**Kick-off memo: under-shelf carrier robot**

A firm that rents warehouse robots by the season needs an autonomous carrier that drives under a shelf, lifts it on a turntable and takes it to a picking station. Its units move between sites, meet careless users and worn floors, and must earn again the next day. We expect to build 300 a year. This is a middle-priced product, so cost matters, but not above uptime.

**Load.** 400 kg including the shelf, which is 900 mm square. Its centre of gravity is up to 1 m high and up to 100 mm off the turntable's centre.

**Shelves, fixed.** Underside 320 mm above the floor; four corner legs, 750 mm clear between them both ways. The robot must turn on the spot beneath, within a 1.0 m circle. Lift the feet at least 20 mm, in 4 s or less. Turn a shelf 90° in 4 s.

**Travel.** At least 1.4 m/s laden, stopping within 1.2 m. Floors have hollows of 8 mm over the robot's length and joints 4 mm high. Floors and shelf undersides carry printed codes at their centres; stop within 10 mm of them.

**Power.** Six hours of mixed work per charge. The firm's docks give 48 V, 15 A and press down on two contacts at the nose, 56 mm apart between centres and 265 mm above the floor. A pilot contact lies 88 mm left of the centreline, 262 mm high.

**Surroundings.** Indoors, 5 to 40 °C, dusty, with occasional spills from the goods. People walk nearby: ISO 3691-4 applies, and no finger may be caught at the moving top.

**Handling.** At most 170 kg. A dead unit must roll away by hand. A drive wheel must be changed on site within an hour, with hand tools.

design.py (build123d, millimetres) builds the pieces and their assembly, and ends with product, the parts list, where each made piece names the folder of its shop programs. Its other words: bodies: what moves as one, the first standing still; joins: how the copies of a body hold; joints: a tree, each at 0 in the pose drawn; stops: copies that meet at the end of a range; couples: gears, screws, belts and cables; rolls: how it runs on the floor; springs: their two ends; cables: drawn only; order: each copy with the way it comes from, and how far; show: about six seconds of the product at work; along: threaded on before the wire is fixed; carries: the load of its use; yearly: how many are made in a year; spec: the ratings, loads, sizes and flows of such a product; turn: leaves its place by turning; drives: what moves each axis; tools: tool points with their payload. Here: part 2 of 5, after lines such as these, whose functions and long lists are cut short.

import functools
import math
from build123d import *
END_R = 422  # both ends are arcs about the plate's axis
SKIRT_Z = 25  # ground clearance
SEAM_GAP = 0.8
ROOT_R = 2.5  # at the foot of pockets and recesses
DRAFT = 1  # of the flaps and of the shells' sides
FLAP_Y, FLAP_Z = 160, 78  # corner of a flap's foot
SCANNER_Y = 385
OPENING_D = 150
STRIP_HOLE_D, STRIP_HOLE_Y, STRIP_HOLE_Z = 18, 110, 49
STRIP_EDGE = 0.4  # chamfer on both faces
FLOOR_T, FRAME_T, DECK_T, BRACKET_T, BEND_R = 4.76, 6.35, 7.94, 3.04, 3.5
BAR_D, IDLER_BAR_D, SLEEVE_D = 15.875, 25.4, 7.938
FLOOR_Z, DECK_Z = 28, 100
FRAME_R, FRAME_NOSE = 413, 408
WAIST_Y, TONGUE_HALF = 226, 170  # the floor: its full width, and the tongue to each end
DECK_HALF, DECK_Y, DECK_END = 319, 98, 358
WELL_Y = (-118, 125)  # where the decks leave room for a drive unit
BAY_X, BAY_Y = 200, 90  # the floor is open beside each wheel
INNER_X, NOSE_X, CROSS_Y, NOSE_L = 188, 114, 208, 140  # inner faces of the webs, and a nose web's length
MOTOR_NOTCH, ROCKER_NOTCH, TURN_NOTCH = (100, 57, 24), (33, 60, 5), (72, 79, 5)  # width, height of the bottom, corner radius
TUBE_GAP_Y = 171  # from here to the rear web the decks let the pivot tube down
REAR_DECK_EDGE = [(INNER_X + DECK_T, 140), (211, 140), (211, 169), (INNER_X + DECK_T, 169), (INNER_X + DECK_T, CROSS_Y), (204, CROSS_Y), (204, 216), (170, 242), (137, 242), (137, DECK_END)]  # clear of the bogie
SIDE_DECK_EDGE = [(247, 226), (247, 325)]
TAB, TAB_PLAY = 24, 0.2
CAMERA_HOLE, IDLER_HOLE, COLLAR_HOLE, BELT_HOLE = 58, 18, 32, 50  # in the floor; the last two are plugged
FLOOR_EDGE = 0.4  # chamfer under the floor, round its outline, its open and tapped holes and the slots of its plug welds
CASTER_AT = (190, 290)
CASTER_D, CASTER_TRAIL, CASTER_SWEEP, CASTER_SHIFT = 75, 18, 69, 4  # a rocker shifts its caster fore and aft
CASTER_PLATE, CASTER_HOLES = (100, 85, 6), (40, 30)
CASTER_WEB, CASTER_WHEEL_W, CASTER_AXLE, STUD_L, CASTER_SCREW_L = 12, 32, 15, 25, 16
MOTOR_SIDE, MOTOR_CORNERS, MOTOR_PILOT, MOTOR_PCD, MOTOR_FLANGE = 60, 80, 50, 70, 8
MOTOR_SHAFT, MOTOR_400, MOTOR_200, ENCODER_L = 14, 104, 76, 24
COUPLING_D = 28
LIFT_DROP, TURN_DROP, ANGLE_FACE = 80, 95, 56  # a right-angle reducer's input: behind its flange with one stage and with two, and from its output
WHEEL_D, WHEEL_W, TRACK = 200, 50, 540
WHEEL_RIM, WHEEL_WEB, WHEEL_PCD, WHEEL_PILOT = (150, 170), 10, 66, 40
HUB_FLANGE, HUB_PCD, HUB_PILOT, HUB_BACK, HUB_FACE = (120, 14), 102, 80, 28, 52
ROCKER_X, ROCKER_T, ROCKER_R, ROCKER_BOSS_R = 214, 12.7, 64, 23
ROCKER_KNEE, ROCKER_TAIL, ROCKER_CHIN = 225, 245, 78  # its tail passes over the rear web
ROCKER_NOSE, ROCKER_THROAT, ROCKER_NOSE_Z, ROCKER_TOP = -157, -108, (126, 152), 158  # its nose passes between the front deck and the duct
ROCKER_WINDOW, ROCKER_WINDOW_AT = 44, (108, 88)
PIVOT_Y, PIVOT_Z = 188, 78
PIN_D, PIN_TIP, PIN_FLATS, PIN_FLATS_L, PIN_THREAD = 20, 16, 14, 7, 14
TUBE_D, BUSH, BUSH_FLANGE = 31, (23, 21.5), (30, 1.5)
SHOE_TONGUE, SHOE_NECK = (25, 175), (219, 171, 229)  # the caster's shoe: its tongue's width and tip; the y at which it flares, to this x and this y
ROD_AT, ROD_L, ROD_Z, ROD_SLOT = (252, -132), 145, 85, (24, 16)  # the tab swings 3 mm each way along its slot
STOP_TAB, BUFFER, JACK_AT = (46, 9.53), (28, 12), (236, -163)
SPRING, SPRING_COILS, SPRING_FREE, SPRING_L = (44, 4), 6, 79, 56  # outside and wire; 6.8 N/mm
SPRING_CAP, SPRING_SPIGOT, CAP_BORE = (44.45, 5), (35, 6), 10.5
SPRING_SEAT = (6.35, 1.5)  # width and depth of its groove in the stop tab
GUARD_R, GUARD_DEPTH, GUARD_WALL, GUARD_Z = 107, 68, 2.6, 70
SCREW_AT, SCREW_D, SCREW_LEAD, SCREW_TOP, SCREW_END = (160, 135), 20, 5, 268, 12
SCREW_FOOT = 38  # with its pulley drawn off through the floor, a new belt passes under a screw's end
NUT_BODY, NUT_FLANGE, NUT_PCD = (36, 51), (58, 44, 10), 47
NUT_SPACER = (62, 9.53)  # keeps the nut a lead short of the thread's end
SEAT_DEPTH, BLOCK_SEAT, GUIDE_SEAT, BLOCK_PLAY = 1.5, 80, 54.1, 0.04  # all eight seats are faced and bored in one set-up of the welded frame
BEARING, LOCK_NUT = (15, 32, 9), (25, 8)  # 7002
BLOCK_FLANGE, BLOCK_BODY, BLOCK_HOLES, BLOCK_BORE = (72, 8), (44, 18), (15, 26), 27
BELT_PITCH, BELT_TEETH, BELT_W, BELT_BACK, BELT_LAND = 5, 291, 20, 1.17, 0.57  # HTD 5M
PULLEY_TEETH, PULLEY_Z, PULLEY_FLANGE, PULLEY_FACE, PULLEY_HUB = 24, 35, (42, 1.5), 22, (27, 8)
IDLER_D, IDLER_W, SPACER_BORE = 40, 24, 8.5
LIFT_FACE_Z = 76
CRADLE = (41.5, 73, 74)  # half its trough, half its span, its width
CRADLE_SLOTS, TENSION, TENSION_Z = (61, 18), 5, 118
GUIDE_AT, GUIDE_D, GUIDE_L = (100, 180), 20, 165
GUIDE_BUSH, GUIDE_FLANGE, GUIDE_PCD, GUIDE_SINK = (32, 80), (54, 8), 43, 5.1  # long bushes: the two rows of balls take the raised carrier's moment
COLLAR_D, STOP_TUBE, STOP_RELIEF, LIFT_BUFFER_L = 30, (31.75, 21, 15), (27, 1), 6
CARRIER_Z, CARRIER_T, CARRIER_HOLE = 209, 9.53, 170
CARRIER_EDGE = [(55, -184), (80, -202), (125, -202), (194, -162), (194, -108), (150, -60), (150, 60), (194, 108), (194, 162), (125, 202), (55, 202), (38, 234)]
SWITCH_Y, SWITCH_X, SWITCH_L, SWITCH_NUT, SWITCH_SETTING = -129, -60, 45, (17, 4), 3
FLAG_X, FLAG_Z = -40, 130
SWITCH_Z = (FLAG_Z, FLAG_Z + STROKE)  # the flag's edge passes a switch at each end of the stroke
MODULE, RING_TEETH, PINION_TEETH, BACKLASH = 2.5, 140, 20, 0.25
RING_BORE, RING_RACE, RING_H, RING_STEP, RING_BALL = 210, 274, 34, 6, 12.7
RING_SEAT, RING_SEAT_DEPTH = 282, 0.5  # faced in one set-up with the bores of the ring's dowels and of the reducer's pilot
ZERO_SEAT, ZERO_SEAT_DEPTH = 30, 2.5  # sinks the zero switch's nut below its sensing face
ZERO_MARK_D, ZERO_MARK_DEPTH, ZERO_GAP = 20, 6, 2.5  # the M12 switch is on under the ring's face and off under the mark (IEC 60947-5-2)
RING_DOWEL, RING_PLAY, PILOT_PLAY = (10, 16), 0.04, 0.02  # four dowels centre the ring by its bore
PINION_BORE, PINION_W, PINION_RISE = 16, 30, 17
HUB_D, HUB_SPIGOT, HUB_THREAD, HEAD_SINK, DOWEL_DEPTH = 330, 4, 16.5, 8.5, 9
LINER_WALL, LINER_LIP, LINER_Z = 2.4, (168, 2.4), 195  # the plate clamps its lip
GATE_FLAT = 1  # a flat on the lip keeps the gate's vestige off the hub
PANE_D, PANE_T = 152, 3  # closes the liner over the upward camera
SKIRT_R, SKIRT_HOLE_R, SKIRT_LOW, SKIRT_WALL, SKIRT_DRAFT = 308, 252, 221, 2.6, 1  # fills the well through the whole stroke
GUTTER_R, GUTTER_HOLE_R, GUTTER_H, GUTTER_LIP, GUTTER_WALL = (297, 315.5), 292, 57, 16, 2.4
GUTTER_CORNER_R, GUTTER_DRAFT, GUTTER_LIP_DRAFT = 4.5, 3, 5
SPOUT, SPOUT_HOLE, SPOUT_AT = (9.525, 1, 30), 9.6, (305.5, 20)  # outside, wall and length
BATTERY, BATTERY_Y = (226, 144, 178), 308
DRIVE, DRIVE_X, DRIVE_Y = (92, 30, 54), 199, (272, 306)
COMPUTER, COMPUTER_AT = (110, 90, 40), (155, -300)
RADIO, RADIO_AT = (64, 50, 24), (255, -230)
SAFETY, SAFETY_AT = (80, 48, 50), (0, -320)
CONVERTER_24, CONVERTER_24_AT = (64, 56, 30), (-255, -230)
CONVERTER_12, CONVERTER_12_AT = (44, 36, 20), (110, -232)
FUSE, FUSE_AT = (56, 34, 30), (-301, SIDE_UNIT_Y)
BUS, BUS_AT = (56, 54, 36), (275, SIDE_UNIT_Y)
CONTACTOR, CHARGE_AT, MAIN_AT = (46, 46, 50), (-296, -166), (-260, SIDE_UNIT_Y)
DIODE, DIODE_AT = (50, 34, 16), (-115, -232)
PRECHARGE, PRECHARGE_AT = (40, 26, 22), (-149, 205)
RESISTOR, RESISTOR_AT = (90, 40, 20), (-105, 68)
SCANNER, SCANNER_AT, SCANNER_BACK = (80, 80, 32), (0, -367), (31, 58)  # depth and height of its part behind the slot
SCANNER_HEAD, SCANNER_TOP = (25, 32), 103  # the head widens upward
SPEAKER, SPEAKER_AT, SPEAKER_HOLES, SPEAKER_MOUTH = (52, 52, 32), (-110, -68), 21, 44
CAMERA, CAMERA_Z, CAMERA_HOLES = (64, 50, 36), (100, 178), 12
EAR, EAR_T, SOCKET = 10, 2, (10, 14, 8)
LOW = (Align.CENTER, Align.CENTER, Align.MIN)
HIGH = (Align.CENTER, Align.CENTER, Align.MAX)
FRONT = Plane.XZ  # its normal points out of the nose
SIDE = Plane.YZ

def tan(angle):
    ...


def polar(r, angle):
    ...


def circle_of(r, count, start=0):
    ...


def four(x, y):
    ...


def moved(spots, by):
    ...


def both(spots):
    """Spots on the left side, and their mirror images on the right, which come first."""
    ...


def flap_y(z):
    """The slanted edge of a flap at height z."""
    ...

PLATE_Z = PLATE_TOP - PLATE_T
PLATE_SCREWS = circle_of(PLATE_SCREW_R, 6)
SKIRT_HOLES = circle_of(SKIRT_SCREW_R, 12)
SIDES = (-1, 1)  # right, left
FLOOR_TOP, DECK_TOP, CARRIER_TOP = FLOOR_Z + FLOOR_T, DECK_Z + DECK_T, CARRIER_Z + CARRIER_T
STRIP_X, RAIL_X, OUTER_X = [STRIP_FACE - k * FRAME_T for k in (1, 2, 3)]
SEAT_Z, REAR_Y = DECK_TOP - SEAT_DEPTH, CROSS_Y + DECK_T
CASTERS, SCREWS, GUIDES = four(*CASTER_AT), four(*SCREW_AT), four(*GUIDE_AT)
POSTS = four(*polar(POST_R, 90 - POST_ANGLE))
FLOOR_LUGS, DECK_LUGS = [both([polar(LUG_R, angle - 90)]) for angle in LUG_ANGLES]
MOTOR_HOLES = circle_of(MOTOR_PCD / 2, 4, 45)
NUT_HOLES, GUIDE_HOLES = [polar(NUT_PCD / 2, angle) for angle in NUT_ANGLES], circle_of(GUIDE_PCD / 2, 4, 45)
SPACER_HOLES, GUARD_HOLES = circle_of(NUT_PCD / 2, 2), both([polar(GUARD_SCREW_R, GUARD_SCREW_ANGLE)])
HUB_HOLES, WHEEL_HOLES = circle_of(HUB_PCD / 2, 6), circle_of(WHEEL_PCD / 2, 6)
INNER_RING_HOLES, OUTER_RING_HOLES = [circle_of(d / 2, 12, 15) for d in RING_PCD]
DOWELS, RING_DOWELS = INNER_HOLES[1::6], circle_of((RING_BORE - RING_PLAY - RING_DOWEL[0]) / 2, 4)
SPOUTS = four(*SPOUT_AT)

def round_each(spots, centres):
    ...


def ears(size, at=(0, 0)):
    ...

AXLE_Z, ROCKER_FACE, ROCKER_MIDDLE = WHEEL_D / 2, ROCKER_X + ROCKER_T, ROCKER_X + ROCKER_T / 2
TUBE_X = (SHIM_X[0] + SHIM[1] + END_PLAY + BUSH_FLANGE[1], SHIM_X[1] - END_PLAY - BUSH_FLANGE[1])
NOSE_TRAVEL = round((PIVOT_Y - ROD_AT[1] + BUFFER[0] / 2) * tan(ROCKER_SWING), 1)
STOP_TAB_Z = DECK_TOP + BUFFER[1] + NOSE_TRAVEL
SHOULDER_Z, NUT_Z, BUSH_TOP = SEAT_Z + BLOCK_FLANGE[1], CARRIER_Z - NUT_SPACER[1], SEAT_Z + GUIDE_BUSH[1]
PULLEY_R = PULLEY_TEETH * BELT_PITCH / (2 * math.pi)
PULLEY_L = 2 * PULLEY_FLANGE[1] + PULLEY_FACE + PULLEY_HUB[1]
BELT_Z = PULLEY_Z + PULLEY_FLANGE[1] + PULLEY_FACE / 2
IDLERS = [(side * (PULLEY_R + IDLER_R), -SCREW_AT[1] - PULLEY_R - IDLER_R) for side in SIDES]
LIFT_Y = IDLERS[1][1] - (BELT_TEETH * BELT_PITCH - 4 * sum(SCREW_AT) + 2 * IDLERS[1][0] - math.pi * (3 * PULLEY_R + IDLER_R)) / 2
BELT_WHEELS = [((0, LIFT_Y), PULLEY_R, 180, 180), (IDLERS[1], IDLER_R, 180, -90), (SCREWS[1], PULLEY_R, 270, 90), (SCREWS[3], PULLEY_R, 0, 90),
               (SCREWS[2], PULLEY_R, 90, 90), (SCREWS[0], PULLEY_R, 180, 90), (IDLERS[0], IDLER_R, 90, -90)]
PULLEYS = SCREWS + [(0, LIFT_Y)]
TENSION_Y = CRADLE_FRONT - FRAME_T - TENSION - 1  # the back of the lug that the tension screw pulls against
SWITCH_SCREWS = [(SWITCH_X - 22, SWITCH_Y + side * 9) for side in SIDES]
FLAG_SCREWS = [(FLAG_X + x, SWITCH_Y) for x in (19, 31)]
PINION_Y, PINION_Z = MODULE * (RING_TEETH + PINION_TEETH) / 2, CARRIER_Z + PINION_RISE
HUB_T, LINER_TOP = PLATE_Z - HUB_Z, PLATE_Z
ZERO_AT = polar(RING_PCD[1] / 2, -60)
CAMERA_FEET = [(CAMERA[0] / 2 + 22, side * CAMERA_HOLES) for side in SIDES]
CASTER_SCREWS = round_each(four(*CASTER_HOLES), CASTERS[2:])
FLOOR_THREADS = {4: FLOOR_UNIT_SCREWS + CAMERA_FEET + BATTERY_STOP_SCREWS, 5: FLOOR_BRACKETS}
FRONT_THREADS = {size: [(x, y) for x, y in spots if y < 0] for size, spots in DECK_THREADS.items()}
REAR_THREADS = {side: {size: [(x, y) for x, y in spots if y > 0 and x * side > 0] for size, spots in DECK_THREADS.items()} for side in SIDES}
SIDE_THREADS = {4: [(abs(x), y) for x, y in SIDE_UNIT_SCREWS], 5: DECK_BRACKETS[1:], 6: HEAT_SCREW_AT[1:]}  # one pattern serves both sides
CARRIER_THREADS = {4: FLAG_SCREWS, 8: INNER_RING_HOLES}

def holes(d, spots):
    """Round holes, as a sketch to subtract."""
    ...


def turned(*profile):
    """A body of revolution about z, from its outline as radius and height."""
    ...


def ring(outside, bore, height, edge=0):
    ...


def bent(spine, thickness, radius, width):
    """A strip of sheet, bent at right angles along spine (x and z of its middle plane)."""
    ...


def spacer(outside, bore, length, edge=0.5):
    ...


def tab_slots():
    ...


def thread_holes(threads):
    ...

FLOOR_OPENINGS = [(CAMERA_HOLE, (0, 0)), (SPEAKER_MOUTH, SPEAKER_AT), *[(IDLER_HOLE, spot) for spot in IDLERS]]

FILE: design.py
def floor_blank():
    with BuildPart() as floor:
        with BuildSketch():
            RectangleRounded(2 * RAIL_X, 2 * WAIST_Y, 5)
            Rectangle(2 * TONGUE_HALF, 2 * FRAME_NOSE)
            Circle(FRAME_R, mode=Mode.INTERSECT)
            with Locations(*CASTERS):
                SlotCenterToCenter(CASTER_SHIFT, 2 * CASTER_SWEEP, rotation=90, mode=Mode.SUBTRACT)
            with Locations(*both([(RAIL_X, 0)])):
                RectangleRounded(2 * (RAIL_X - BAY_X), 2 * BAY_Y, 6, mode=Mode.SUBTRACT)
            for d, spot in FLOOR_OPENINGS:
                add(holes(d, [spot]), mode=Mode.SUBTRACT)
            for d, spots in ((COLLAR_HOLE, GUIDES), (BELT_HOLE, PULLEYS), (5.5, FLOOR_LUGS)):
                add(holes(d, spots), mode=Mode.SUBTRACT)
            add(tab_slots(), mode=Mode.SUBTRACT)
            add(thread_holes(FLOOR_THREADS), mode=Mode.SUBTRACT)
        extrude(amount=FLOOR_T)
    return floor.part


def make_floor_plate():
    with BuildPart() as floor:
        add(floor_blank())
        underside = floor.faces().sort_by(Axis.Z)[0]
        spots = [spot for _, spot in FLOOR_OPENINGS] + FLOOR_THREADS[4] + FLOOR_THREADS[5]
        mouths = [underside.edges().sort_by_distance(spot)[0] for spot in spots]
        slots = underside.inner_wires().edges().filter_by(GeomType.LINE)
        chamfer([*underside.outer_wire().edges(), *mouths, *slots], FLOOR_EDGE)
    return floor.part


def lift_deck(outline, threads):
    """A deck that the lift stands on, with the seats of its bearing blocks and guide bushes."""
    with BuildPart() as plate:
        with BuildSketch():
            add(outline)
            add(holes(BLOCK_BODY[0], SCREWS), mode=Mode.SUBTRACT)  # H8
            add(holes(COLLAR_D + 2, GUIDES), mode=Mode.SUBTRACT)
            add(holes(5.5, DECK_LUGS + POSTS), mode=Mode.SUBTRACT)
            add(holes(SPACER_BORE, IDLERS), mode=Mode.SUBTRACT)
            add(tab_slots(), mode=Mode.SUBTRACT)
            add(thread_holes(threads), mode=Mode.SUBTRACT)
        extrude(amount=DECK_T)
        with BuildSketch(Plane.XY.offset(DECK_T)):
            add(holes(BLOCK_SEAT, SCREWS))
            add(holes(GUIDE_SEAT, GUIDES))
        extrude(amount=-SEAT_DEPTH, mode=Mode.SUBTRACT)
    return plate.part


def make_front_deck():
    half = [(DECK_HALF, -DECK_END), (DECK_HALF, WELL_Y[0]), (INNER_X + 2 * DECK_T + 4, WELL_Y[0]), (INNER_X + DECK_T, -DECK_Y)]
    with BuildSketch() as outline:
        Polygon(*half, *[(-x, y) for x, y in half[::-1]], align=None)
        Circle(FRAME_R, mode=Mode.INTERSECT)
        with Locations((0, TENSION_Y)):
            RectangleRounded(2 * CRADLE[0] + 10, 2 * (LIFT_Y - TENSION_Y) - FRAME_T, 3, align=LOW[1:], mode=Mode.SUBTRACT)
            Rectangle(TAB + TAB_PLAY, 2 * FRAME_T, mode=Mode.SUBTRACT)  # for the tension lug
        with Locations((0, -DECK_END)):
            RectangleRounded(80, 26, 8, mode=Mode.SUBTRACT)  # for the scanner's cables
    return lift_deck(outline.sketch, FRONT_THREADS)


def rear_deck(side):
    """The turntable's drive sinks between the two, and the battery slides out to the rear."""
    battery_x, battery_y = NOSE_X - TAB_PLAY / 2, BATTERY_Y - BATTERY[1] / 2 - 1
    corners = [(TURN_NOTCH[0] / 2, DECK_Y), (INNER_X + DECK_T, DECK_Y), *REAR_DECK_EDGE, (battery_x, DECK_END), (battery_x, battery_y), (TURN_NOTCH[0] / 2, battery_y)]
    with BuildSketch() as outline:
        Polygon(*[(side * x, y) for x, y in corners[::side]], align=None)
    return lift_deck(outline.sketch, REAR_THREADS[side])


def make_right_rear_deck():
    return rear_deck(-1)


def make_left_rear_deck():
    return rear_deck(1)


def make_side_deck():
    inner = ROCKER_MIDDLE + ROCKER_NOTCH[0] / 2
    gap = [(inner, CROSS_Y), (OUTER_X, CROSS_Y), (OUTER_X, TUBE_GAP_Y), (inner, TUBE_GAP_Y)]
    with BuildPart() as plate:
        with BuildSketch():
            Polygon((inner, WELL_Y[1]), (DECK_HALF, WELL_Y[1]), (DECK_HALF, SIDE_DECK_EDGE[-1][1]), *SIDE_DECK_EDGE[::-1], (inner, REAR_Y), *gap, align=None)
            Circle(FRAME_R, mode=Mode.INTERSECT)
            add(tab_slots(), mode=Mode.SUBTRACT)
            add(thread_holes(SIDE_THREADS), mode=Mode.SUBTRACT)
        extrude(amount=DECK_T)
    return plate.part


def make_tension_lug():
    with BuildPart() as lug:
        with BuildSketch() as outline:
            with Locations((0, DECK_Z)):
                Rectangle(TAB, TENSION_Z + 10 - DECK_Z, align=LOW[1:])
            fillet(outline.vertices().group_by(Axis.Y)[-1], 5)
            add(holes(7, [(0, TENSION_Z)]), mode=Mode.SUBTRACT)
        extrude(amount=FRAME_T)
    return lug.part


def make_floor_plug(d):
    """A blind grommet; the floor's underside lies at z = 0."""
    r, top = d / 2, FLOOR_T + 1.2
    return turned((0, -1.5), (r + 3, -1.5), (r + 3, 0), (r, 0), (r, FLOOR_T), (r + 1, FLOOR_T), (r - 0.5, top), (r - 3, top), (r - 3, 0), (0, 0))


def side_strip_blank():
    top = FLAP_Z - SEAM_GAP
    with BuildPart() as strip:
        with BuildSketch():
            Polygon((-flap_y(SKIRT_Z), SKIRT_Z), (flap_y(SKIRT_Z), SKIRT_Z), (flap_y(top), top), (-flap_y(top), top), align=None)
            add(holes(STRIP_HOLE_D, [(side * STRIP_HOLE_Y, STRIP_HOLE_Z) for side in SIDES]), mode=Mode.SUBTRACT)
        extrude(amount=FRAME_T)
    return strip.part


def make_side_strip():
    with BuildPart() as strip:
        add(side_strip_blank())
        chamfer(strip.faces().filter_by(Plane.XY).edges(), STRIP_EDGE)
    return strip.part


# ---------------------------------------------------------------- casters

CASTER_DROP = DECK_Z - CASTER_D / 2


def make_caster_mount():
    with BuildPart() as mount:
        with BuildSketch():
            RectangleRounded(*CASTER_PLATE[:2], 9)
            add(holes(9, four(*CASTER_HOLES)), mode=Mode.SUBTRACT)
        extrude(amount=-CASTER_PLATE[2])
        Cylinder(33, 12, align=HIGH)  # upper race
        Cylinder(8, 18, align=HIGH)  # king pin
    return mount.part


def make_caster_fork():
    with BuildPart() as fork:
        with Locations((0, 0, -12)):
            Cylinder(35, 9, align=HIGH)  # lower race
        with BuildSketch(FRONT):
            Polygon((-26, -20), (CASTER_TRAIL - 13, -CASTER_DROP - 5), (CASTER_TRAIL + 14, -CASTER_DROP), (32, -20), align=None)
            add(holes(28, [(CASTER_TRAIL, -CASTER_DROP)]))
        extrude(amount=CASTER_WEB / 2, both=True)
        with Locations((CASTER_TRAIL, 0, -CASTER_DROP)):
            Cylinder(CASTER_AXLE / 2, CASTER_WEB + 2 * CASTER_WHEEL_W + 2, rotation=(90, 0, 0))
            with Locations(*[(0, side * (CASTER_WEB / 2 + CASTER_WHEEL_W + 2.1), 0) for side in SIDES]):
                Cylinder(10, 3, rotation=(90, 0, 0))  # the axle's heads
        Cylinder(8.05, 18.1, align=HIGH, mode=Mode.SUBTRACT)
    return fork.part


def make_caster_wheel():
    with BuildPart() as wheel:
        add(ring(CASTER_D, CASTER_AXLE + 0.1, CASTER_WHEEL_W))
        fillet([e for e in wheel.edges().filter_by(GeomType.CIRCLE) if e.radius > CASTER_AXLE], 5)
    return wheel.part


# ---------------------------------------------------------------- motors and reducers


def motor_square():
    with BuildSketch() as square:
        Rectangle(MOTOR_SIDE, MOTOR_SIDE)
        Circle(MOTOR_CORNERS / 2, mode=Mode.INTERSECT)
    return square.sketch


def keyed(d, play=0):
    """A shaft's section with its DIN 6885 key; with play, the bore and its keyway."""
    width, rise = (4, 1.5) if d <= 12 else (5, 2)
    with BuildSketch() as section:
        Circle(d / 2 + play / 2)
        Rectangle(d / 2 + rise + 0.3 * bool(play), width + play, align=(Align.MIN, Align.CENTER))
    return section.sketch


def motor_case(length):
    """Flange, stator and brake, with the socket for power and brake; the flange's face lies at z = 0."""
    with BuildPart() as case:
        extrude(motor_square(), -length)
        Cylinder(MOTOR_PILOT / 2, 3, align=LOW)
        extrude(holes(5.5, MOTOR_HOLES), -length, mode=Mode.SUBTRACT)
        with BuildSketch(Plane.XY.offset(-MOTOR_FLANGE)):
            with Locations(*circle_of(MOTOR_PCD / 2 + 7, 4, 45)):
                RectangleRounded(20, 20, 4.5)
        extrude(amount=-length, mode=Mode.SUBTRACT)
        with Locations((0, MOTOR_SIDE / 2, 18 - length)):
            Box(18, 24, 20)
        Cylinder(MOTOR_SHAFT / 2 + 0.05, 60, mode=Mode.SUBTRACT)
    return case.part


def make_motor_400():
    return motor_case(MOTOR_400)


def make_motor_200():
    return motor_case(MOTOR_200)


def make_encoder():
    with BuildPart() as cap:
        Cylinder(MOTOR_SIDE / 2 - 2, ENCODER_L, align=HIGH)
        fillet(cap.edges().sort_by(Axis.Z)[0], 3)
        with Locations((0, MOTOR_SIDE / 2, -ENCODER_L / 2)):
            Box(14, 16, 14)
    return cap.part


def make_motor_shaft():
    with BuildPart() as shaft:
        Cylinder(MOTOR_SHAFT / 2, 59.8)
        chamfer(shaft.edges().sort_by(Axis.Z)[-1], 0.5)
        with BuildSketch(Plane.XY.offset(7)):
            add(keyed(MOTOR_SHAFT))
        extrude(amount=20)
    return shaft.part


def motor_seat(depth):
    """The room in a reducer behind its motor face, which lies at z = 0: pilot, coupling and four M5."""
    with BuildPart() as room:
        Cylinder(MOTOR_PILOT / 2 + 0.02, 3.5, align=LOW)
        Cylinder(COUPLING_D / 2 + 0.05, depth, align=LOW)
        extrude(holes(5, MOTOR_HOLES), 12)
    return room.part


def make_reducer_input():
    with BuildPart() as coupling:
        with Locations((0, 0, 4)):
            Cylinder(COUPLING_D / 2, 33, align=LOW)
        extrude(keyed(MOTOR_SHAFT, 0.03), 31, mode=Mode.SUBTRACT)
    return coupling.part


HUB_OUTPUT = (90, 15.5, 60)  # the output flange's diameter and thickness, and its bearings' bore


def make_hub_reducer_case():
    with BuildPart() as case:
        Cylinder(HUB_FLANGE[0] / 2, HUB_FLANGE[1], align=LOW)
        Cylinder(HUB_PILOT / 2, HUB_BACK, align=HIGH)
        Cylinder(HUB_OUTPUT[0] / 2 + 3, HUB_FACE - HUB_OUTPUT[1] - 0.1, align=LOW)
        chamfer(case.edges().filter_by(GeomType.CIRCLE).sort_by(Axis.Z)[0], 1)
        extrude(holes(8, HUB_HOLES), HUB_FLANGE[1], mode=Mode.SUBTRACT)  # M8
        add(Pos(0, 0, -HUB_BACK) * motor_seat(HUB_FACE), mode=Mode.SUBTRACT)
        with Locations((0, 0, HUB_FLANGE[1])):
            Cylinder(HUB_OUTPUT[2] / 2 + 0.05, HUB_FACE, align=LOW, mode=Mode.SUBTRACT)
    return case.part


def make_hub_reducer_output():
    with BuildPart() as output:
        with Locations((0, 0, HUB_FACE)):
            Cylinder(HUB_OUTPUT[0] / 2, HUB_OUTPUT[1], align=HIGH)
            Cylinder(HUB_OUTPUT[2] / 2, HUB_FACE - HUB_FLANGE[1] - 0.1, align=HIGH)
            Cylinder(COUPLING_D / 2, HUB_FACE + HUB_BACK - 37.5, align=HIGH)
            Cylinder(WHEEL_PILOT / 2, 6, align=LOW)
        chamfer(output.edges().sort_by(Axis.Z)[-1], 1)
        with BuildSketch(Plane.XY.offset(HUB_FACE)):
            add(holes(8, WHEEL_HOLES))  # M8
        extrude(amount=-14, mode=Mode.SUBTRACT)
    return output.part


BEVEL_R, OUTPUT_JOURNAL = ANGLE_FACE - 37.5, 24  # the bevel wheel that the input meets, and its shaft


def output_flange():
    """A reducer's square output flange, with its face at z = 0, its pilot and four M5."""
    with BuildPart() as flange:
        with BuildSketch():
            add(motor_square())
            add(holes(5, MOTOR_HOLES), mode=Mode.SUBTRACT)
        extrude(amount=-12)
        Cylinder(MOTOR_PILOT / 2, 3, align=LOW)
    return flange.part


def angle_input(drop):
    return Pos(0, -ANGLE_FACE, -drop) * Rot(-90, 0, 0) * Rot(0, 0, -90)


def angle_reducer_case(drop):
    with BuildPart() as case:
        add(output_flange())
        Cylinder(MOTOR_SIDE / 2 - 0.5, drop, align=HIGH)
        with Locations((0, 0, -drop)):
            Box(MOTOR_SIDE, MOTOR_SIDE, MOTOR_SIDE)
        with BuildSketch(Plane(angle_input(drop))):
            add(motor_square())
        extrude(amount=ANGLE_FACE - MOTOR_SIDE / 2)
        add(angle_input(drop) * motor_seat(ANGLE_FACE), mode=Mode.SUBTRACT)
        with Locations((0, 0, -drop)):
            Cylinder(BEVEL_R + 0.05, COUPLING_D + 2, mode=Mode.SUBTRACT)
        Cylinder(OUTPUT_JOURNAL / 2 + 0.05, 2 * drop, mode=Mode.SUBTRACT)
    return case.part


def make_lift_reducer_case():
    return angle_reducer_case(LIFT_DROP)


def make_turn_reducer_case():
    return angle_reducer_case(TURN_DROP)


def output_shaft(drop, shoulder, d, length):
    with BuildPart() as shaft:
        with Locations((0, 0, 2)):
            Cylinder(OUTPUT_JOURNAL / 2, drop + 2, align=HIGH)
        with Locations((0, 0, -drop)):
            Cylinder(BEVEL_R, COUPLING_D / 2)
        Cylinder(d / 2 + 2, shoulder, align=LOW)
        Cylinder(d / 2, shoulder + length, align=LOW)
        chamfer(shaft.edges().sort_by(Axis.Z)[-1], 0.5)
        with BuildSketch(Plane.XY.offset(shoulder + 2)):
            add(keyed(d))
        extrude(amount=length - 4)
        with Locations((0, 0, shoulder + length)):
            Cylinder(5 / 2, 14, align=HIGH, mode=Mode.SUBTRACT)  # M5
    return shaft.part


def make_lift_reducer_output():
    return output_shaft(LIFT_DROP, LIFT_FACE_Z - PULLEY_Z - PULLEY_L, MOTOR_SHAFT, 30)


def make_turn_reducer_output():
    return output_shaft(TURN_DROP, PINION_RISE, PINION_BORE, PINION_W - 1)


# ---------------------------------------------------------------- bogies

WHEEL_INSET = TRACK / 2 - WHEEL_W / 2 - ROCKER_FACE


def make_wheel_centre():
    with BuildPart() as centre:
        add(Pos(0, 0, WHEEL_INSET) * ring(WHEEL_RIM[1], WHEEL_RIM[0], WHEEL_W))
        with BuildSketch(Plane.XY.offset(HUB_FACE)):
            Circle(WHEEL_RIM[0] / 2)
            Circle(WHEEL_PILOT / 2 + 0.03, mode=Mode.SUBTRACT)
            add(holes(9, WHEEL_HOLES), mode=Mode.SUBTRACT)
        extrude(amount=WHEEL_WEB)
    return centre.part


def make_tyre():
    with BuildPart() as tyre:
        add(Pos(0, 0, WHEEL_INSET) * ring(WHEEL_D, WHEEL_RIM[1], WHEEL_W))
        fillet([e for e in tyre.edges().filter_by(GeomType.CIRCLE) if e.radius > WHEEL_RIM[1] / 2 + 1], 5)
    return tyre.part


def make_rocker():
    """Its outline is drawn in the robot's y and z."""
    axle, pivot, (low, high) = (0, AXLE_Z), (PIVOT_Y, PIVOT_Z), ROCKER_NOSE_Z
    chest, belly = moved([polar(ROCKER_R - 1, 222), polar(ROCKER_R - 1, 276)], axle)
    heel, instep = moved([polar(ROCKER_BOSS_R - 1, 276), polar(ROCKER_BOSS_R - 1, 305)], pivot)
    with BuildPart() as rocker:
        with BuildSketch():
            add(holes(2 * ROCKER_R, [axle]))
            add(holes(2 * ROCKER_BOSS_R, [pivot]))
            Rectangle(2 * END_R, 2 * DECK_Z, mode=Mode.INTERSECT)
            Polygon(chest, belly, heel, instep, (ROCKER_KNEE, ROCKER_CHIN), (ROCKER_TAIL, ROCKER_CHIN), (ROCKER_TAIL, DECK_Z), (SHOE_TONGUE[1], DECK_Z), (SHOE_TONGUE[1], DECK_Z + ROCKER_T),
                    (ROCKER_R / 2, ROCKER_TOP), (-ROCKER_R / 2, ROCKER_TOP), (ROCKER_NOSE, high), (ROCKER_NOSE, low), (ROCKER_THROAT, low), align=None)
            add(holes(HUB_PILOT + 0.3, [axle]), mode=Mode.SUBTRACT)
            add(holes(TUBE_D + 0.3, [pivot]), mode=Mode.SUBTRACT)
            add(holes(ROCKER_WINDOW, [ROCKER_WINDOW_AT]), mode=Mode.SUBTRACT)
            add(holes(9, moved(HUB_HOLES, axle)), mode=Mode.SUBTRACT)
            add(holes(5, moved(GUARD_HOLES, axle)), mode=Mode.SUBTRACT)  # M5
            with Locations((ROD_AT[1], STOP_TAB_Z + STOP_TAB[1] / 2)):
                Rectangle(TAB + TAB_PLAY, STOP_TAB[1] + TAB_PLAY, mode=Mode.SUBTRACT)
        extrude(amount=ROCKER_T)
    return rocker.part


def make_pivot_tube():
    return ring(TUBE_D, BUSH[0], TUBE_X[1] - TUBE_X[0], 0.5)  # H7 for the bushes

def make_caster_shoe():
    """The rear caster's seat, with a tongue that lies on the rocker and stops against its step."""
    (inner, front), _, _, (outer, back) = moved(four(CASTER_PLATE[0] / 2, CASTER_PLATE[1] / 2), CASTER_AT)
    near, far = [ROCKER_MIDDLE + side * SHOE_TONGUE[0] / 2 for side in SIDES]
    neck, flare_x, flare_y = SHOE_NECK
    with BuildPart() as shoe:
        with BuildSketch() as outline:
            Polygon((near, SHOE_TONGUE[1]), (far, SHOE_TONGUE[1]), (far, neck), (outer + 2, flare_y), (outer + 2, back), (inner, back), (inner, front), (flare_x, front), (near, neck), align=None)
            fillet(outline.vertices(), 4)
            add(holes(8, CASTER_SCREWS[4:]), mode=Mode.SUBTRACT)  # M8
        extrude(amount=ROCKER_T)
    return shoe.part


def stop_tab_blank():
    (x, y), half, front = ROD_AT, STOP_TAB[0] / 2, JACK_AT[1] - 12
    with BuildPart() as tab:
        with BuildSketch() as outline:
            Polygon((ROCKER_FACE, front), (x + half, front), (x + half, y + half), (ROCKER_FACE, y + half), align=None)
            fillet(outline.vertices().group_by(Axis.X)[-1].sort_by(Axis.Y)[0], y - front - 2)
            fillet(outline.vertices().group_by(Axis.X)[-1].sort_by(Axis.Y)[-1], half)
            with Locations((ROCKER_FACE, y)):
                Rectangle(2 * ROCKER_T - 1, TAB)
            with Locations(ROD_AT):
                SlotOverall(*ROD_SLOT, rotation=90, mode=Mode.SUBTRACT)
            add(holes(8, [JACK_AT]), mode=Mode.SUBTRACT)  # M8, for a jacking screw
        extrude(amount=STOP_TAB[1])
    return tab.part


def make_stop_tab():
    """On the rocker's nose: it moves between the buffers, and has a seat for the spring on each face, so one piece serves both sides."""
    with BuildPart() as tab:
        add(stop_tab_blank())
        with BuildSketch(Plane.XY.offset(SPRING_SEAT[1]), Plane.XY.offset(STOP_TAB[1])):
            with Locations(ROD_AT):
                Circle(SPRING_SPIGOT[0] / 2 + SPRING_SEAT[0])
                Circle(SPRING_SPIGOT[0] / 2, mode=Mode.SUBTRACT)
        extrude(amount=-SPRING_SEAT[1], mode=Mode.SUBTRACT)
    return tab.part


def make_rocker_spring():
    return ring(SPRING[0], SPRING[0] - 2 * SPRING[1], SPRING_L)


CAP_L = SPRING_L - SPRING_SEAT[1] - NOSE_TRAVEL - BUFFER[1]
CAP_PROFILE = [(BUFFER[0] / 2 - 0.5, -CAP_L), (BUFFER[0] / 2, 0.5 - CAP_L), (BUFFER[0] / 2, -2 * SPRING_SPIGOT[1]), (SPRING_SPIGOT[0] / 2, -SPRING_SPIGOT[1]), (SPRING_SPIGOT[0] / 2, 0),
               (SPRING_CAP[0] / 2, 0), (SPRING_CAP[0] / 2, SPRING_CAP[1] - 0.5), (SPRING_CAP[0] / 2 - 0.5, SPRING_CAP[1])]


def make_spring_cap():
    """It seats and centres the spring, and backs the upper buffer."""
    return turned((CAP_BORE / 2, -CAP_L), *CAP_PROFILE, (CAP_BORE / 2, SPRING_CAP[1]))


def make_pivot_bush():
    (outside, length), (flange, t) = BUSH, BUSH_FLANGE
    return turned((PIN_D / 2, t - length), (outside / 2 - 0.5, t - length), (outside / 2, t - length + 1.2), (outside / 2, 0), (flange / 2, 0), (flange / 2, t), (PIN_D / 2, t))


PIN_R, PIN_TIP_R = [(d - 0.05) / 2 for d in (PIN_D, PIN_TIP)]
PIN_L, PIN_SHOULDER = STRIP_X - INNER_X + 1, STRIP_X - INNER_X - DECK_T
PIN_PROFILE = [(PIN_R - 0.5, 0), (PIN_R, 0.5), (PIN_R, PIN_SHOULDER - 0.4), (PIN_R - 0.4, PIN_SHOULDER), (PIN_TIP_R, PIN_SHOULDER), (PIN_TIP_R, PIN_L - 1), (PIN_TIP_R - 1, PIN_L)]


def make_pivot_pin():
    """It goes in from outside until its shoulder meets the inner web, and the side rail holds it by its flats."""
    with BuildPart() as pin:
        add(turned((0, 0), *PIN_PROFILE, (0, PIN_L)))
        with Locations(*both([((PIN_FLATS + PIN_D) / 2, 0)])):
            Box(PIN_D, PIN_D, PIN_FLATS_L, align=LOW, mode=Mode.SUBTRACT)
        Cylinder(6 / 2, PIN_THREAD, align=LOW, mode=Mode.SUBTRACT)  # M6, to draw it by
    return pin.part


def make_rocker_buffer():
    return ring(BUFFER[0], 9.9, BUFFER[1])


def guard_body(inset=0, over=10):
    with BuildPart() as lump:
        with BuildSketch(Plane.XY.offset(inset)):
            Circle(GUARD_R - inset)
        extrude(amount=GUARD_DEPTH + over, taper=-DRAFT)
        fillet(lump.edges().sort_by(Axis.Z)[0], 8 - inset)
    return lump.part


def make_wheel_guard():
    with BuildPart() as guard:
        add(guard_body(over=0))
        add(guard_body(GUARD_WALL), mode=Mode.SUBTRACT)
        with BuildSketch():
            Circle(HUB_FLANGE[0] / 2 + 1)
            with Locations((0, GUARD_Z - AXLE_Z)):
                Rectangle(3 * GUARD_R, GUARD_R, align=HIGH[1:])
            add(holes(5.5, GUARD_HOLES))
        extrude(amount=GUARD_DEPTH, mode=Mode.SUBTRACT)
    return guard.part


# ---------------------------------------------------------------- lift

JOURNAL_L = 2 * BEARING[2] + LOCK_NUT[1] + 3
KEY_SEAT = Location(SIDE.offset(SCREW_END / 2 - 2.5)) * Pos(0, (SCREW_FOOT + PULLEY_Z + PULLEY_L) / 2)


def make_key():  # DIN 6885 A
    with BuildPart() as key:
        with BuildSketch():
            SlotOverall(25, 4, rotation=90)
        extrude(amount=4)
    return key.part


def make_ball_screw():
    low, step, top = [z - SHOULDER_Z for z in (SCREW_FOOT, PULLEY_Z + PULLEY_L, SCREW_TOP)]
    with BuildPart() as screw:
        add(turned((0, low), (SCREW_END / 2 - 0.5, low), (SCREW_END / 2, low + 0.5), (SCREW_END / 2, step), (SCREW_END / 2 + 0.8, step),
                   (SCREW_END / 2 + 0.8, -JOURNAL_L), (BEARING[0] / 2, -JOURNAL_L + 0.7), (BEARING[0] / 2, 0), (SCREW_D / 2, 0), (SCREW_D / 2, top - 1), (SCREW_D / 2 - 1, top), (0, top)))
        add(Pos(0, 0, -SHOULDER_Z) * KEY_SEAT * make_key(), mode=Mode.SUBTRACT)
    return screw.part


def make_ball_nut():
    with BuildPart() as nut:
        with BuildSketch():
            Circle(NUT_FLANGE[0] / 2)
            Rectangle(NUT_FLANGE[1], NUT_FLANGE[0], mode=Mode.INTERSECT)
            add(holes(6.6, NUT_HOLES), mode=Mode.SUBTRACT)
        extrude(amount=-NUT_FLANGE[2])
        Cylinder(NUT_BODY[0] / 2, NUT_BODY[1], align=HIGH)
        chamfer(nut.edges().sort_by(Axis.Z)[0], 0.8)
        Hole(SCREW_D / 2)
    return nut.part


def make_nut_spacer():
    with BuildPart() as plate:
        add(ring(NUT_SPACER[0], SCREW_D + 4, NUT_SPACER[1]))
        extrude(holes(6, NUT_HOLES + SPACER_HOLES), NUT_SPACER[1], mode=Mode.SUBTRACT)  # M6: six for the nut, two for the carrier
    return plate.part


def make_bearing_inner_ring():
    return ring(20.4, BEARING[0], BEARING[2])


def make_bearing_outer_ring():
    return ring(BEARING[1], 20.6, BEARING[2], 0.3)


def make_bearing_nut():
    with BuildPart() as nut:
        Cylinder(10, LOCK_NUT[1], align=HIGH)
        with BuildSketch(Plane.XY.offset(-1)):
            Circle(LOCK_NUT[0] / 2)
            with PolarLocations(LOCK_NUT[0] / 2, 4):
                Rectangle(4, 4, mode=Mode.SUBTRACT)
        extrude(amount=1 - LOCK_NUT[1])
        Hole(BEARING[0] / 2)
    return nut.part


BLOCK_L, SEAT_L = BLOCK_FLANGE[1] + 2 * BEARING[2] - 4, 2 * BEARING[2]
BLOCK_R = (BLOCK_BODY[0] - BLOCK_PLAY) / 2
BLOCK_OUTSIDE = [(BLOCK_R - 1, -BLOCK_L), (BLOCK_R, 1 - BLOCK_L), (BLOCK_R, -BLOCK_FLANGE[1]), (BLOCK_FLANGE[0] / 2, -BLOCK_FLANGE[1]), (BLOCK_FLANGE[0] / 2, 0)]
BLOCK_INSIDE = [(BEARING[1] / 2 + 0.5, 0), (BEARING[1] / 2, -0.5), (BEARING[1] / 2, -SEAT_L), (BLOCK_BORE / 2, -SEAT_L), (BLOCK_BORE / 2, -BLOCK_L)]


def make_bearing_block():
    with BuildPart() as block:
        add(turned(*BLOCK_OUTSIDE, *BLOCK_INSIDE))  # H7 for a pair of 7002
        extrude(holes(6.6, four(*BLOCK_HOLES)), -BLOCK_FLANGE[1], mode=Mode.SUBTRACT)
    return block.part


def make_bearing_cap():
    with BuildPart() as cap:
        add(ring(BLOCK_FLANGE[0] + 2, BLOCK_BORE, BRACKET_T))
        extrude(holes(6.6, four(*BLOCK_HOLES)), BRACKET_T, mode=Mode.SUBTRACT)
    return cap.part


def pulley(bore):
    (flange, t), tip = PULLEY_FLANGE, PULLEY_R - BELT_LAND
    with BuildPart() as wheel:
        with BuildSketch():
            Circle(tip)
            with PolarLocations(tip, PULLEY_TEETH):
                Polygon((0.3, 1.7), (-1.3, 1.5), (-2.2, 0.8), (-2.2, -0.8), (-1.3, -1.5), (0.3, -1.7), align=None, mode=Mode.SUBTRACT)
        extrude(amount=PULLEY_FACE + 2 * t)
        with Locations((0, 0, 0), (0, 0, t + PULLEY_FACE)):
            Cylinder(flange / 2, t, align=LOW)
        Cylinder(PULLEY_HUB[0] / 2, PULLEY_L, align=LOW)
        extrude(keyed(bore, 0.03), PULLEY_L, mode=Mode.SUBTRACT)
        with BuildSketch(FRONT):
            add(holes(5, [(0, PULLEY_L - PULLEY_HUB[1] / 2)]))  # M5 set screw
        extrude(amount=PULLEY_HUB[0], mode=Mode.SUBTRACT)
    return wheel.part


def make_screw_pulley():
    return pulley(SCREW_END)


def make_motor_pulley():
    return pulley(MOTOR_SHAFT)


def belt_runs():
    """For each wheel: how far along the belt it is met, where the belt runs off, and which way."""
    runs, length = [], 0
    for k, (centre, r, on, wrap) in enumerate(BELT_WHEELS):
        after = BELT_WHEELS[(k + 1) % len(BELT_WHEELS)]
        off, next_on = Vector(centre) + polar(r, on + wrap), Vector(after[0]) + polar(after[1], after[2])
        runs.append((length, off, (next_on - off).normalized()))
        length += r * math.radians(abs(wrap)) + (next_on - off).length
    return runs


def belt_point(s, out, runs=belt_runs()):
    """The point that lies s along the belt and so far outside its pitch line."""
    (start, off, way), (centre, r, on, wrap) = [pair for pair in zip(runs, BELT_WHEELS) if pair[0][0] <= s + 1e-6][-1]
    beyond = s - start - r * math.radians(abs(wrap))
    if beyond > 0:
        return off + way * beyond + way.rotate(Axis.Z, -90) * out
    return Vector(centre) + polar(r + out * wrap / abs(wrap), on + math.copysign(math.degrees((s - start) / r), wrap))


def pulley_turn(centre):
    """How far a pulley is turned, so that its grooves take the belt's teeth."""
    (start, _, _), (_, r, on, _) = next(pair for pair in zip(belt_runs(), BELT_WHEELS) if pair[1][0] == centre)
    return (on + math.degrees((BELT_PITCH / 2 - start) / r)) % (360 / PULLEY_TEETH)


def make_belt():
    tooth = [(-1.6, 0), (-0.8, 1.9), (0.8, 1.9), (1.6, 0)]
    with BuildPart() as belt:
        with BuildSketch():
            with BuildLine():
                arcs = [[Vector(centre) + polar(r + BELT_BACK * wrap / abs(wrap), on + share * wrap) for share in (0, 0.5, 1)] for centre, r, on, wrap in BELT_WHEELS]
                for arc, following in zip(arcs, arcs[1:] + arcs[:1]):
                    ThreePointArc(*arc)
                    Line(arc[2], following[0])
            make_face()
            Polygon(*[tuple(belt_point((k + 0.5) * BELT_PITCH + u, -BELT_LAND - depth))[:2] for k in range(BELT_TEETH) for u, depth in tooth], align=None, mode=Mode.SUBTRACT)
        extrude(amount=BELT_W / 2, both=True)
    return belt.part


def make_idler_roller():
    return ring(IDLER_D, 15.1, IDLER_W - 1, 0.5)


def make_idler_sleeve():
    return ring(15, 8.1, IDLER_W)


SPACER_L = DECK_Z - BELT_Z - IDLER_W / 2


def make_idler_spacer():
    return spacer(IDLER_BAR_D, SPACER_BORE, SPACER_L)


CRADLE_SPINE = [(x * side, z) for side in SIDES for x, z in [(CRADLE[1], DECK_TOP + BRACKET_T / 2), (CRADLE[0], DECK_TOP + BRACKET_T / 2), (CRADLE[0], LIFT_FACE_Z - BRACKET_T / 2)][::-side]]


def make_motor_cradle():
    with BuildPart() as cradle:
        add(bent(CRADLE_SPINE, BRACKET_T, BEND_R, CRADLE[2]))
        with BuildSketch():
            Circle(MOTOR_PILOT / 2 + 0.15)
            add(holes(5.5, MOTOR_HOLES))
            with Locations(*four(*CRADLE_SLOTS)):
                SlotCenterToCenter(2 * TENSION, 6.6, rotation=90)
        extrude(amount=CARRIER_Z, mode=Mode.SUBTRACT)
    return cradle.part


def make_cradle_bar():
    """It closes the cradle's front end and takes the tension screw."""
    half, low, top = CRADLE[0] + BRACKET_T / 2, LIFT_FACE_Z - BRACKET_T, TENSION_Z + 10
    with BuildPart() as bar:
        with BuildSketch():
            Polygon((-half, low), (half, low), (half, DECK_TOP), (TAB / 2, top), (-TAB / 2, top), (-half, DECK_TOP), align=None)
            add(holes(6, [(0, TENSION_Z)]), mode=Mode.SUBTRACT)  # M6
        extrude(amount=FRAME_T)
    return bar.part


def make_guide_post():
    with BuildPart() as post:
        Cylinder(GUIDE_D / 2, GUIDE_L, align=LOW)
        chamfer(post.edges().filter_by(GeomType.CIRCLE), 1)
        with Locations((0, 0, 0), (0, 0, GUIDE_L - 20)):
            Cylinder(8 / 2, 20, align=LOW, mode=Mode.SUBTRACT)  # M8
    return post.part


def make_guide_bush():
    with BuildPart() as bush:
        Cylinder(GUIDE_BUSH[0] / 2, GUIDE_BUSH[1], align=LOW)
        Cylinder(GUIDE_FLANGE[0] / 2, GUIDE_FLANGE[1], align=LOW)
        with Locations(*[(x, y, GUIDE_FLANGE[1]) for x, y in GUIDE_HOLES]):
            CounterBoreHole(5.5 / 2, 9 / 2, GUIDE_SINK, GUIDE_FLANGE[1])
        Hole(GUIDE_D / 2 + 0.02)
    return bush.part


def make_guide_collar():
    return ring(COLLAR_D, 8.5, FLOOR_T)


def make_stop_tube():
    with BuildPart() as tube:
        add(spacer(*STOP_TUBE))
        Cylinder(STOP_RELIEF[0] / 2, STOP_RELIEF[1], align=LOW, mode=Mode.SUBTRACT)  # clears the bush's seal
    return tube.part


def make_lift_buffer():
    return ring(GUIDE_BUSH[0], GUIDE_D + 0.5, LIFT_BUFFER_L)


def make_carrier():
    with BuildPart() as carrier:
        with BuildSketch() as outline:
            Polygon(*CARRIER_EDGE, *[(-x, y) for x, y in CARRIER_EDGE[::-1]], align=None)
            fillet(outline.vertices(), 10)
            Circle(CARRIER_HOLE / 2, mode=Mode.SUBTRACT)
            add(holes(SCREW_D + 4, SCREWS), mode=Mode.SUBTRACT)
            add(holes(7, round_each(SPACER_HOLES, SCREWS)), mode=Mode.SUBTRACT)  # nuts and posts find their places before their screws are tightened
            add(holes(9, GUIDES), mode=Mode.SUBTRACT)
            add(holes(MOTOR_PILOT + PILOT_PLAY, [(0, PINION_Y)]), mode=Mode.SUBTRACT)  # H8
            add(holes(RING_DOWEL[0] - 0.02, RING_DOWELS), mode=Mode.SUBTRACT)
            add(holes(5.5, moved(MOTOR_HOLES, (0, PINION_Y))), mode=Mode.SUBTRACT)
            add(holes(12.4, [ZERO_AT]), mode=Mode.SUBTRACT)
            for size, spots in CARRIER_THREADS.items():
                add(holes(size, spots), mode=Mode.SUBTRACT)
        extrude(amount=CARRIER_T)
        with BuildSketch(Plane.XY.offset(CARRIER_T)):
            Circle(RING_SEAT / 2)
        extrude(amount=-RING_SEAT_DEPTH, mode=Mode.SUBTRACT)
        with BuildSketch(Plane.XY.offset(CARRIER_T)):
            add(holes(ZERO_SEAT, [ZERO_AT]))
        extrude(amount=-ZERO_SEAT_DEPTH, mode=Mode.SUBTRACT)
    return carrier.part


SWITCH_SPINE = [(SWITCH_X - 32, DECK_TOP + BRACKET_T / 2), (SWITCH_X, DECK_TOP + BRACKET_T / 2), (SWITCH_X, SWITCH_Z[1] + 14)]
FLAG_SPINE = [(FLAG_X + 39, CARRIER_Z - BRACKET_T / 2), (FLAG_X, CARRIER_Z - BRACKET_T / 2), (FLAG_X, FLAG_Z)]


def make_switch_bracket():
    with BuildPart() as bracket:
        add(bent(SWITCH_SPINE, BRACKET_T, BEND_R, 34))
        extrude(holes(5.5, moved(SWITCH_SCREWS, (0, -SWITCH_Y))), CARRIER_Z, mode=Mode.SUBTRACT)
        with BuildSketch(SIDE):
            with Locations(*[(0, z) for z in SWITCH_Z]):
                SlotCenterToCenter(2 * SWITCH_SETTING, 12.4, rotation=90)
        extrude(amount=2 * SWITCH_X, mode=Mode.SUBTRACT)
    return bracket.part


def make_switch_flag():
    with BuildPart() as flag:
        add(bent(FLAG_SPINE, BRACKET_T, BEND_R, 20))
        extrude(holes(4.5, moved(FLAG_SCREWS, (0, -SWITCH_Y))), CARRIER_Z, mode=Mode.SUBTRACT)
    return flag.part


def make_proximity_switch():
    return turned((0, 0), (5, 0), (6, -1), (6, 6 - SWITCH_L), (4, 6 - SWITCH_L), (4, -SWITCH_L), (0, -SWITCH_L))


# ---------------------------------------------------------------- turntable


def gear_outline(teeth, root_r=0):
    """Involute teeth of 20 degrees, one of them on the x axis."""
    pitch = MODULE * teeth / 2
    base, tip, root = pitch * math.cos(math.radians(20)), pitch + MODULE, pitch - 1.25 * MODULE
    involute = lambda r: math.sqrt(max(r * r / base**2 - 1, 0)) - math.acos(min(base / r, 1))
    half = lambda r: math.degrees((math.pi * MODULE - BACKLASH) / (4 * pitch) + involute(pitch) - involute(r))
    foot = max(base, root)
    arc = lambda *spots: Edge.make_three_point_arc(*[polar(r, angle) for r, angle in spots])
    tooth = [arc(*[(r, side * half(r)) for r in (foot, (2 * pitch + foot) / 3 if foot > root else pitch, tip)]) for side in SIDES]
    tooth += [Edge.make_line(polar(root, side * half(foot)), polar(foot, side * half(foot))) for side in SIDES if foot > root]
    tooth += [arc((tip, -half(tip)), (tip, 0), (tip, half(tip))), arc((root, half(foot)), (root, 180 / teeth), (root, 360 / teeth - half(foot)))]
    with BuildSketch() as outline:
        add(Face(Wire([edge.rotate(Axis.Z, k * 360 / teeth) for k in range(teeth) for edge in tooth])))
        if root_r:
            fillet([v for v in outline.vertices() if math.hypot(v.X, v.Y) < root + 0.01], root_r)
    return outline.sketch


def make_pinion():
    with BuildPart() as pinion:
        with BuildSketch():
            add(gear_outline(PINION_TEETH, 1.1))
            add(keyed(PINION_BORE, 0.02), mode=Mode.SUBTRACT)
        extrude(amount=PINION_W)
    return pinion.part


def make_slewing_inner_ring():
    with BuildPart() as inner:
        add(ring(RING_RACE - 0.2, RING_BORE, RING_H, 1))
        with Locations((0, 0, (RING_H + RING_STEP) / 2)):
            Torus(RING_RACE / 2, RING_BALL / 2)  # the row of balls
        with Locations(*[(x, y, RING_H) for x, y in INNER_RING_HOLES]):
            CounterBoreHole(9 / 2, 14 / 2, HEAD_SINK)
    return inner.part


def make_slewing_geared_ring():
    with BuildPart() as outer:
        with BuildSketch():
            add(gear_outline(RING_TEETH))
            Circle(RING_RACE / 2, mode=Mode.SUBTRACT)
        extrude(amount=RING_H)
        with Locations((0, 0, (RING_H - RING_STEP) / 2)):
            Torus(RING_RACE / 2, RING_BALL / 2 + 0.1, mode=Mode.SUBTRACT)  # raceway
        with Locations(*[(x, y, RING_H) for x, y in OUTER_RING_HOLES]):
            Hole(8 / 2, 18)  # M8
        with Locations(ZERO_AT):
            Cylinder(ZERO_MARK_D / 2, ZERO_MARK_DEPTH, align=LOW, mode=Mode.SUBTRACT)  # the zero mark
    return outer.part


LINER_R, SPIGOT_R = OPENING_D / 2 + LINER_WALL, RING_RACE / 2 - 0.04
HUB_UNDERSIDE = [(HUB_D / 2, 0), (SPIGOT_R, 0), (SPIGOT_R, 1 - HUB_SPIGOT), (SPIGOT_R - 1, -HUB_SPIGOT)]
LIP_SEAT = HUB_T - LINER_LIP[1]
HUB_INSIDE = [(LINER_R + 0.8, -HUB_SPIGOT), (LINER_R + 0.8, LIP_SEAT), (LINER_LIP[0] / 2 + 0.3, LIP_SEAT), (LINER_LIP[0] / 2 + 0.3, HUB_T)]


def make_hub():
    with BuildPart() as hub:
        add(turned(*HUB_UNDERSIDE, *HUB_INSIDE, (HUB_D / 2, HUB_T)))
        with Locations(*[(x, y, HUB_T) for x, y in OUTER_RING_HOLES]):
            CounterBoreHole(9 / 2, 14 / 2, HEAD_SINK)
        with Locations(*[(x, y, HUB_T) for x, y in PLATE_SCREWS]):
            Hole(6 / 2, HUB_THREAD)  # M6
        with Locations(*[(x, y, HUB_T) for x, y in DOWELS]):
            Hole(3.98 / 2, DOWEL_DEPTH + 2)
    return hub.part


def make_liner():
    low, (lip, t) = LINER_Z - LINER_TOP, LINER_LIP
    lean = low * tan(DRAFT)
    with BuildPart() as liner:
        with BuildSketch(FRONT) as section:
            Polygon((OPENING_D / 2, 0), (OPENING_D / 2 + lean, low), (LINER_R + lean, low), (LINER_R, -t), (lip / 2, -t), (lip / 2, 0), align=None)
            fillet(section.vertices().sort_by_distance((LINER_R, -t))[0], 0.6)
        revolve(axis=Axis.Z)
        split(bisect_by=SIDE.offset(lip / 2 - GATE_FLAT), keep=Keep.BOTTOM)
    return liner.part


def make_pane():
    with BuildPart() as pane:
        Cylinder(PANE_D / 2, PANE_T, align=LOW)
    return pane.part


def skirt_body(inset=0, over=10):
    with BuildPart() as lump:
        with BuildSketch(Plane.XY.offset(-inset)):
            Circle(SKIRT_R - inset)
        extrude(amount=SKIRT_LOW - PLATE_Z - over, taper=-SKIRT_DRAFT)
        fillet(lump.edges().sort_by(Axis.Z)[-1], 5 - inset)
    return lump.part


def make_skirt():
    with BuildPart() as skirt:
        add(skirt_body(over=0))
        add(skirt_body(SKIRT_WALL), mode=Mode.SUBTRACT)
        Hole(SKIRT_HOLE_R)
        with Locations(*SKIRT_HOLES):
            Hole(4.5 / 2, 2 * SKIRT_WALL)
    return skirt.part


def gutter_body(inset=0, over=10):
    """A cup with a raised bottom, as a solid lump; inset by the wall, it is the room inside."""
    inner, outer, lip, top = GUTTER_R[0] + inset, GUTTER_R[1] - inset, GUTTER_LIP + inset, GUTTER_H + over
    crest = (inner - GUTTER_LIP * tan(GUTTER_LIP_DRAFT), lip)
    with BuildPart() as lump:
        with BuildSketch(FRONT) as section:
            Polygon((0, lip), crest, (inner, inset), (outer, inset), (outer + (top - inset) * tan(GUTTER_DRAFT), top), (0, top), align=None)
            fillet(section.vertices().group_by(Axis.Y)[0], GUTTER_CORNER_R - inset)
            fillet(section.vertices().sort_by_distance(crest)[0], ROOT_R + inset)
        revolve(axis=Axis.Z)
    return lump.part


def make_gutter():
    with BuildPart() as gutter:
        add(gutter_body(over=0))
        add(gutter_body(GUTTER_WALL), mode=Mode.SUBTRACT)
        Hole(GUTTER_HOLE_R)
        with Locations(*SPOUTS):
            Hole(SPOUT_HOLE / 2)
    return gutter.part


def make_drain_spout():
    return ring(SPOUT[0], SPOUT[0] - 2 * SPOUT[1], SPOUT[2])


# ---------------------------------------------------------------- electrics


def sockets(size, count):
    """The sockets on a unit's top, in as few rows as they need."""
    span = size[0] - SOCKET[0] - 4
    rows = math.ceil(count / (span // (SOCKET[0] + 3) + 1))
    across = math.ceil(count / rows)
    pitch = min(span / max(across - 1, 1), 24)
    return [((k - (across - 1) / 2) * pitch, (row - (rows - 1) / 2) * (SOCKET[1] + 2)) for row in range(rows) for k in range(across)][:count]


def boxed(size, count, corner=3):
    """A unit on a mounting flange with an ear at each end, and its plugs in their sockets."""
    with BuildPart() as unit:
        with BuildSketch():
            RectangleRounded(size[0] + 2 * EAR, min(size[1], 30), 3)
            add(holes(4.5, ears(size)), mode=Mode.SUBTRACT)
        extrude(amount=EAR_T)
        with BuildSketch():
            RectangleRounded(size[0], size[1], corner)
        extrude(amount=size[2])
        if count:
            with Locations(*[(x, y, size[2]) for x, y in sockets(size, count)]):
                Box(*SOCKET, align=LOW)
    return unit.part


def make_servo_drive():
    with BuildPart() as drive:
        add(boxed(DRIVE, 7))
        with Locations((0, DRIVE[1] / 2, 12)):
            with GridLocations(9, 0, 9, 1):
                Box(5, 10, DRIVE[2], align=LOW, mode=Mode.SUBTRACT)
    return drive.part


def make_computer():
    with BuildPart() as computer:
        add(boxed(COMPUTER, 6))
        with Locations(*[(0, side * y, COMPUTER[2]) for side in SIDES for y in (16, 24, 32, 40)]):
            Box(COMPUTER[0], 4, 16, mode=Mode.SUBTRACT)
    return computer.part


def make_radio():
    with BuildPart() as radio:
        add(boxed(RADIO, 1))
        with Locations(*[(side * 24, -16, RADIO[2]) for side in SIDES]):
            Cone(5, 3.5, 95, align=LOW)  # aerials
    return radio.part


def make_safety_controller():
    return boxed(SAFETY, 16)


def make_converter_24():
    return boxed(CONVERTER_24, 5)


def make_converter_12():
    return boxed(CONVERTER_12, 2)


def make_fuse_holder():
    return boxed(FUSE, 6)


def make_bus_block():
    return boxed(BUS, 9)


def make_contactor():
    return boxed(CONTACTOR, 4, 18)


def make_precharge_relay():
    return boxed(PRECHARGE, 3)


def make_charge_diode():
    return boxed(DIODE, 3)


def make_resistor():
    return boxed(RESISTOR, 1)


def make_scanner():
    with BuildPart() as scanner:
        add(boxed(SCANNER, 0))
        with BuildSketch():
            with Locations((0, SCANNER[1] / 2)):
                RectangleRounded(SCANNER[0], SCANNER_BACK[0], 3, align=HIGH[1:])
        extrude(amount=SCANNER_BACK[1])
        with Locations((0, -SCANNER_Y - SCANNER_AT[1], SCANNER[2])):
            Cone(SCANNER_HEAD[0] / 2, SCANNER_HEAD[1] / 2, SCANNER_TOP - FLOOR_TOP - SCANNER[2], align=LOW)
        chamfer(scanner.edges().sort_by(Axis.Z)[-1], 1.5)
    return scanner.part


def make_speaker():
    with BuildPart() as speaker:
        with BuildSketch():
            RectangleRounded(*SPEAKER[:2], 5)
            add(holes(4.5, four(SPEAKER_HOLES, SPEAKER_HOLES)), mode=Mode.SUBTRACT)
        extrude(amount=EAR_T)
        add(turned((0, 0), (24, 0), (24, 3), (15, 16), (18, 16), (18, SPEAKER[2]), (0, SPEAKER[2])))
        Cone(SPEAKER_MOUTH / 2, 6, 12, align=LOW, mode=Mode.SUBTRACT)
    return speaker.part


def make_camera():
    """It looks along z; its body's front face lies at z = 0."""
    with BuildPart() as camera:
        with BuildSketch():
            RectangleRounded(*CAMERA[:2], 4)
        extrude(amount=-CAMERA[2])
        Cylinder(9, 8, align=LOW)  # lens
        with PolarLocations(17, 6):
            Cylinder(2.5, 2, align=LOW)  # lights
        with BuildSketch(SIDE.offset(CAMERA[0] / 2)):
            add(holes(4, [(side * CAMERA_HOLES, -CAMERA[2] / 2) for side in SIDES]))  # M4
        extrude(amount=-9, mode=Mode.SUBTRACT)
    return camera.part


CAMERA_SCREW_Z = (CAMERA_Z[0] + CAMERA[2] / 2, CAMERA_Z[1] - CAMERA[2] / 2)
CAMERA_X = (CAMERA[0] + BRACKET_T) / 2
CAMERA_SPINE = [(CAMERA_FEET[0][0] + 9, FLOOR_TOP + BRACKET_T / 2), (CAMERA_X, FLOOR_TOP + BRACKET_T / 2), (CAMERA_X, CAMERA_SCREW_Z[1] + 12)]


def make_camera_post():
    with BuildPart() as post:
        add(bent(CAMERA_SPINE, BRACKET_T, BEND_R, 42))
        extrude(holes(4.5, CAMERA_FEET), DECK_Z, mode=Mode.SUBTRACT)
        with BuildSketch(SIDE):
            add(holes(4.5, [(side * CAMERA_HOLES, z) for z in CAMERA_SCREW_Z for side in SIDES]))
        extrude(amount=CAMERA[0], mode=Mode.SUBTRACT)
    return post.part


BATTERY_SOCKETS = [(x, 62) for x in (-75, -25, 25, 75)]
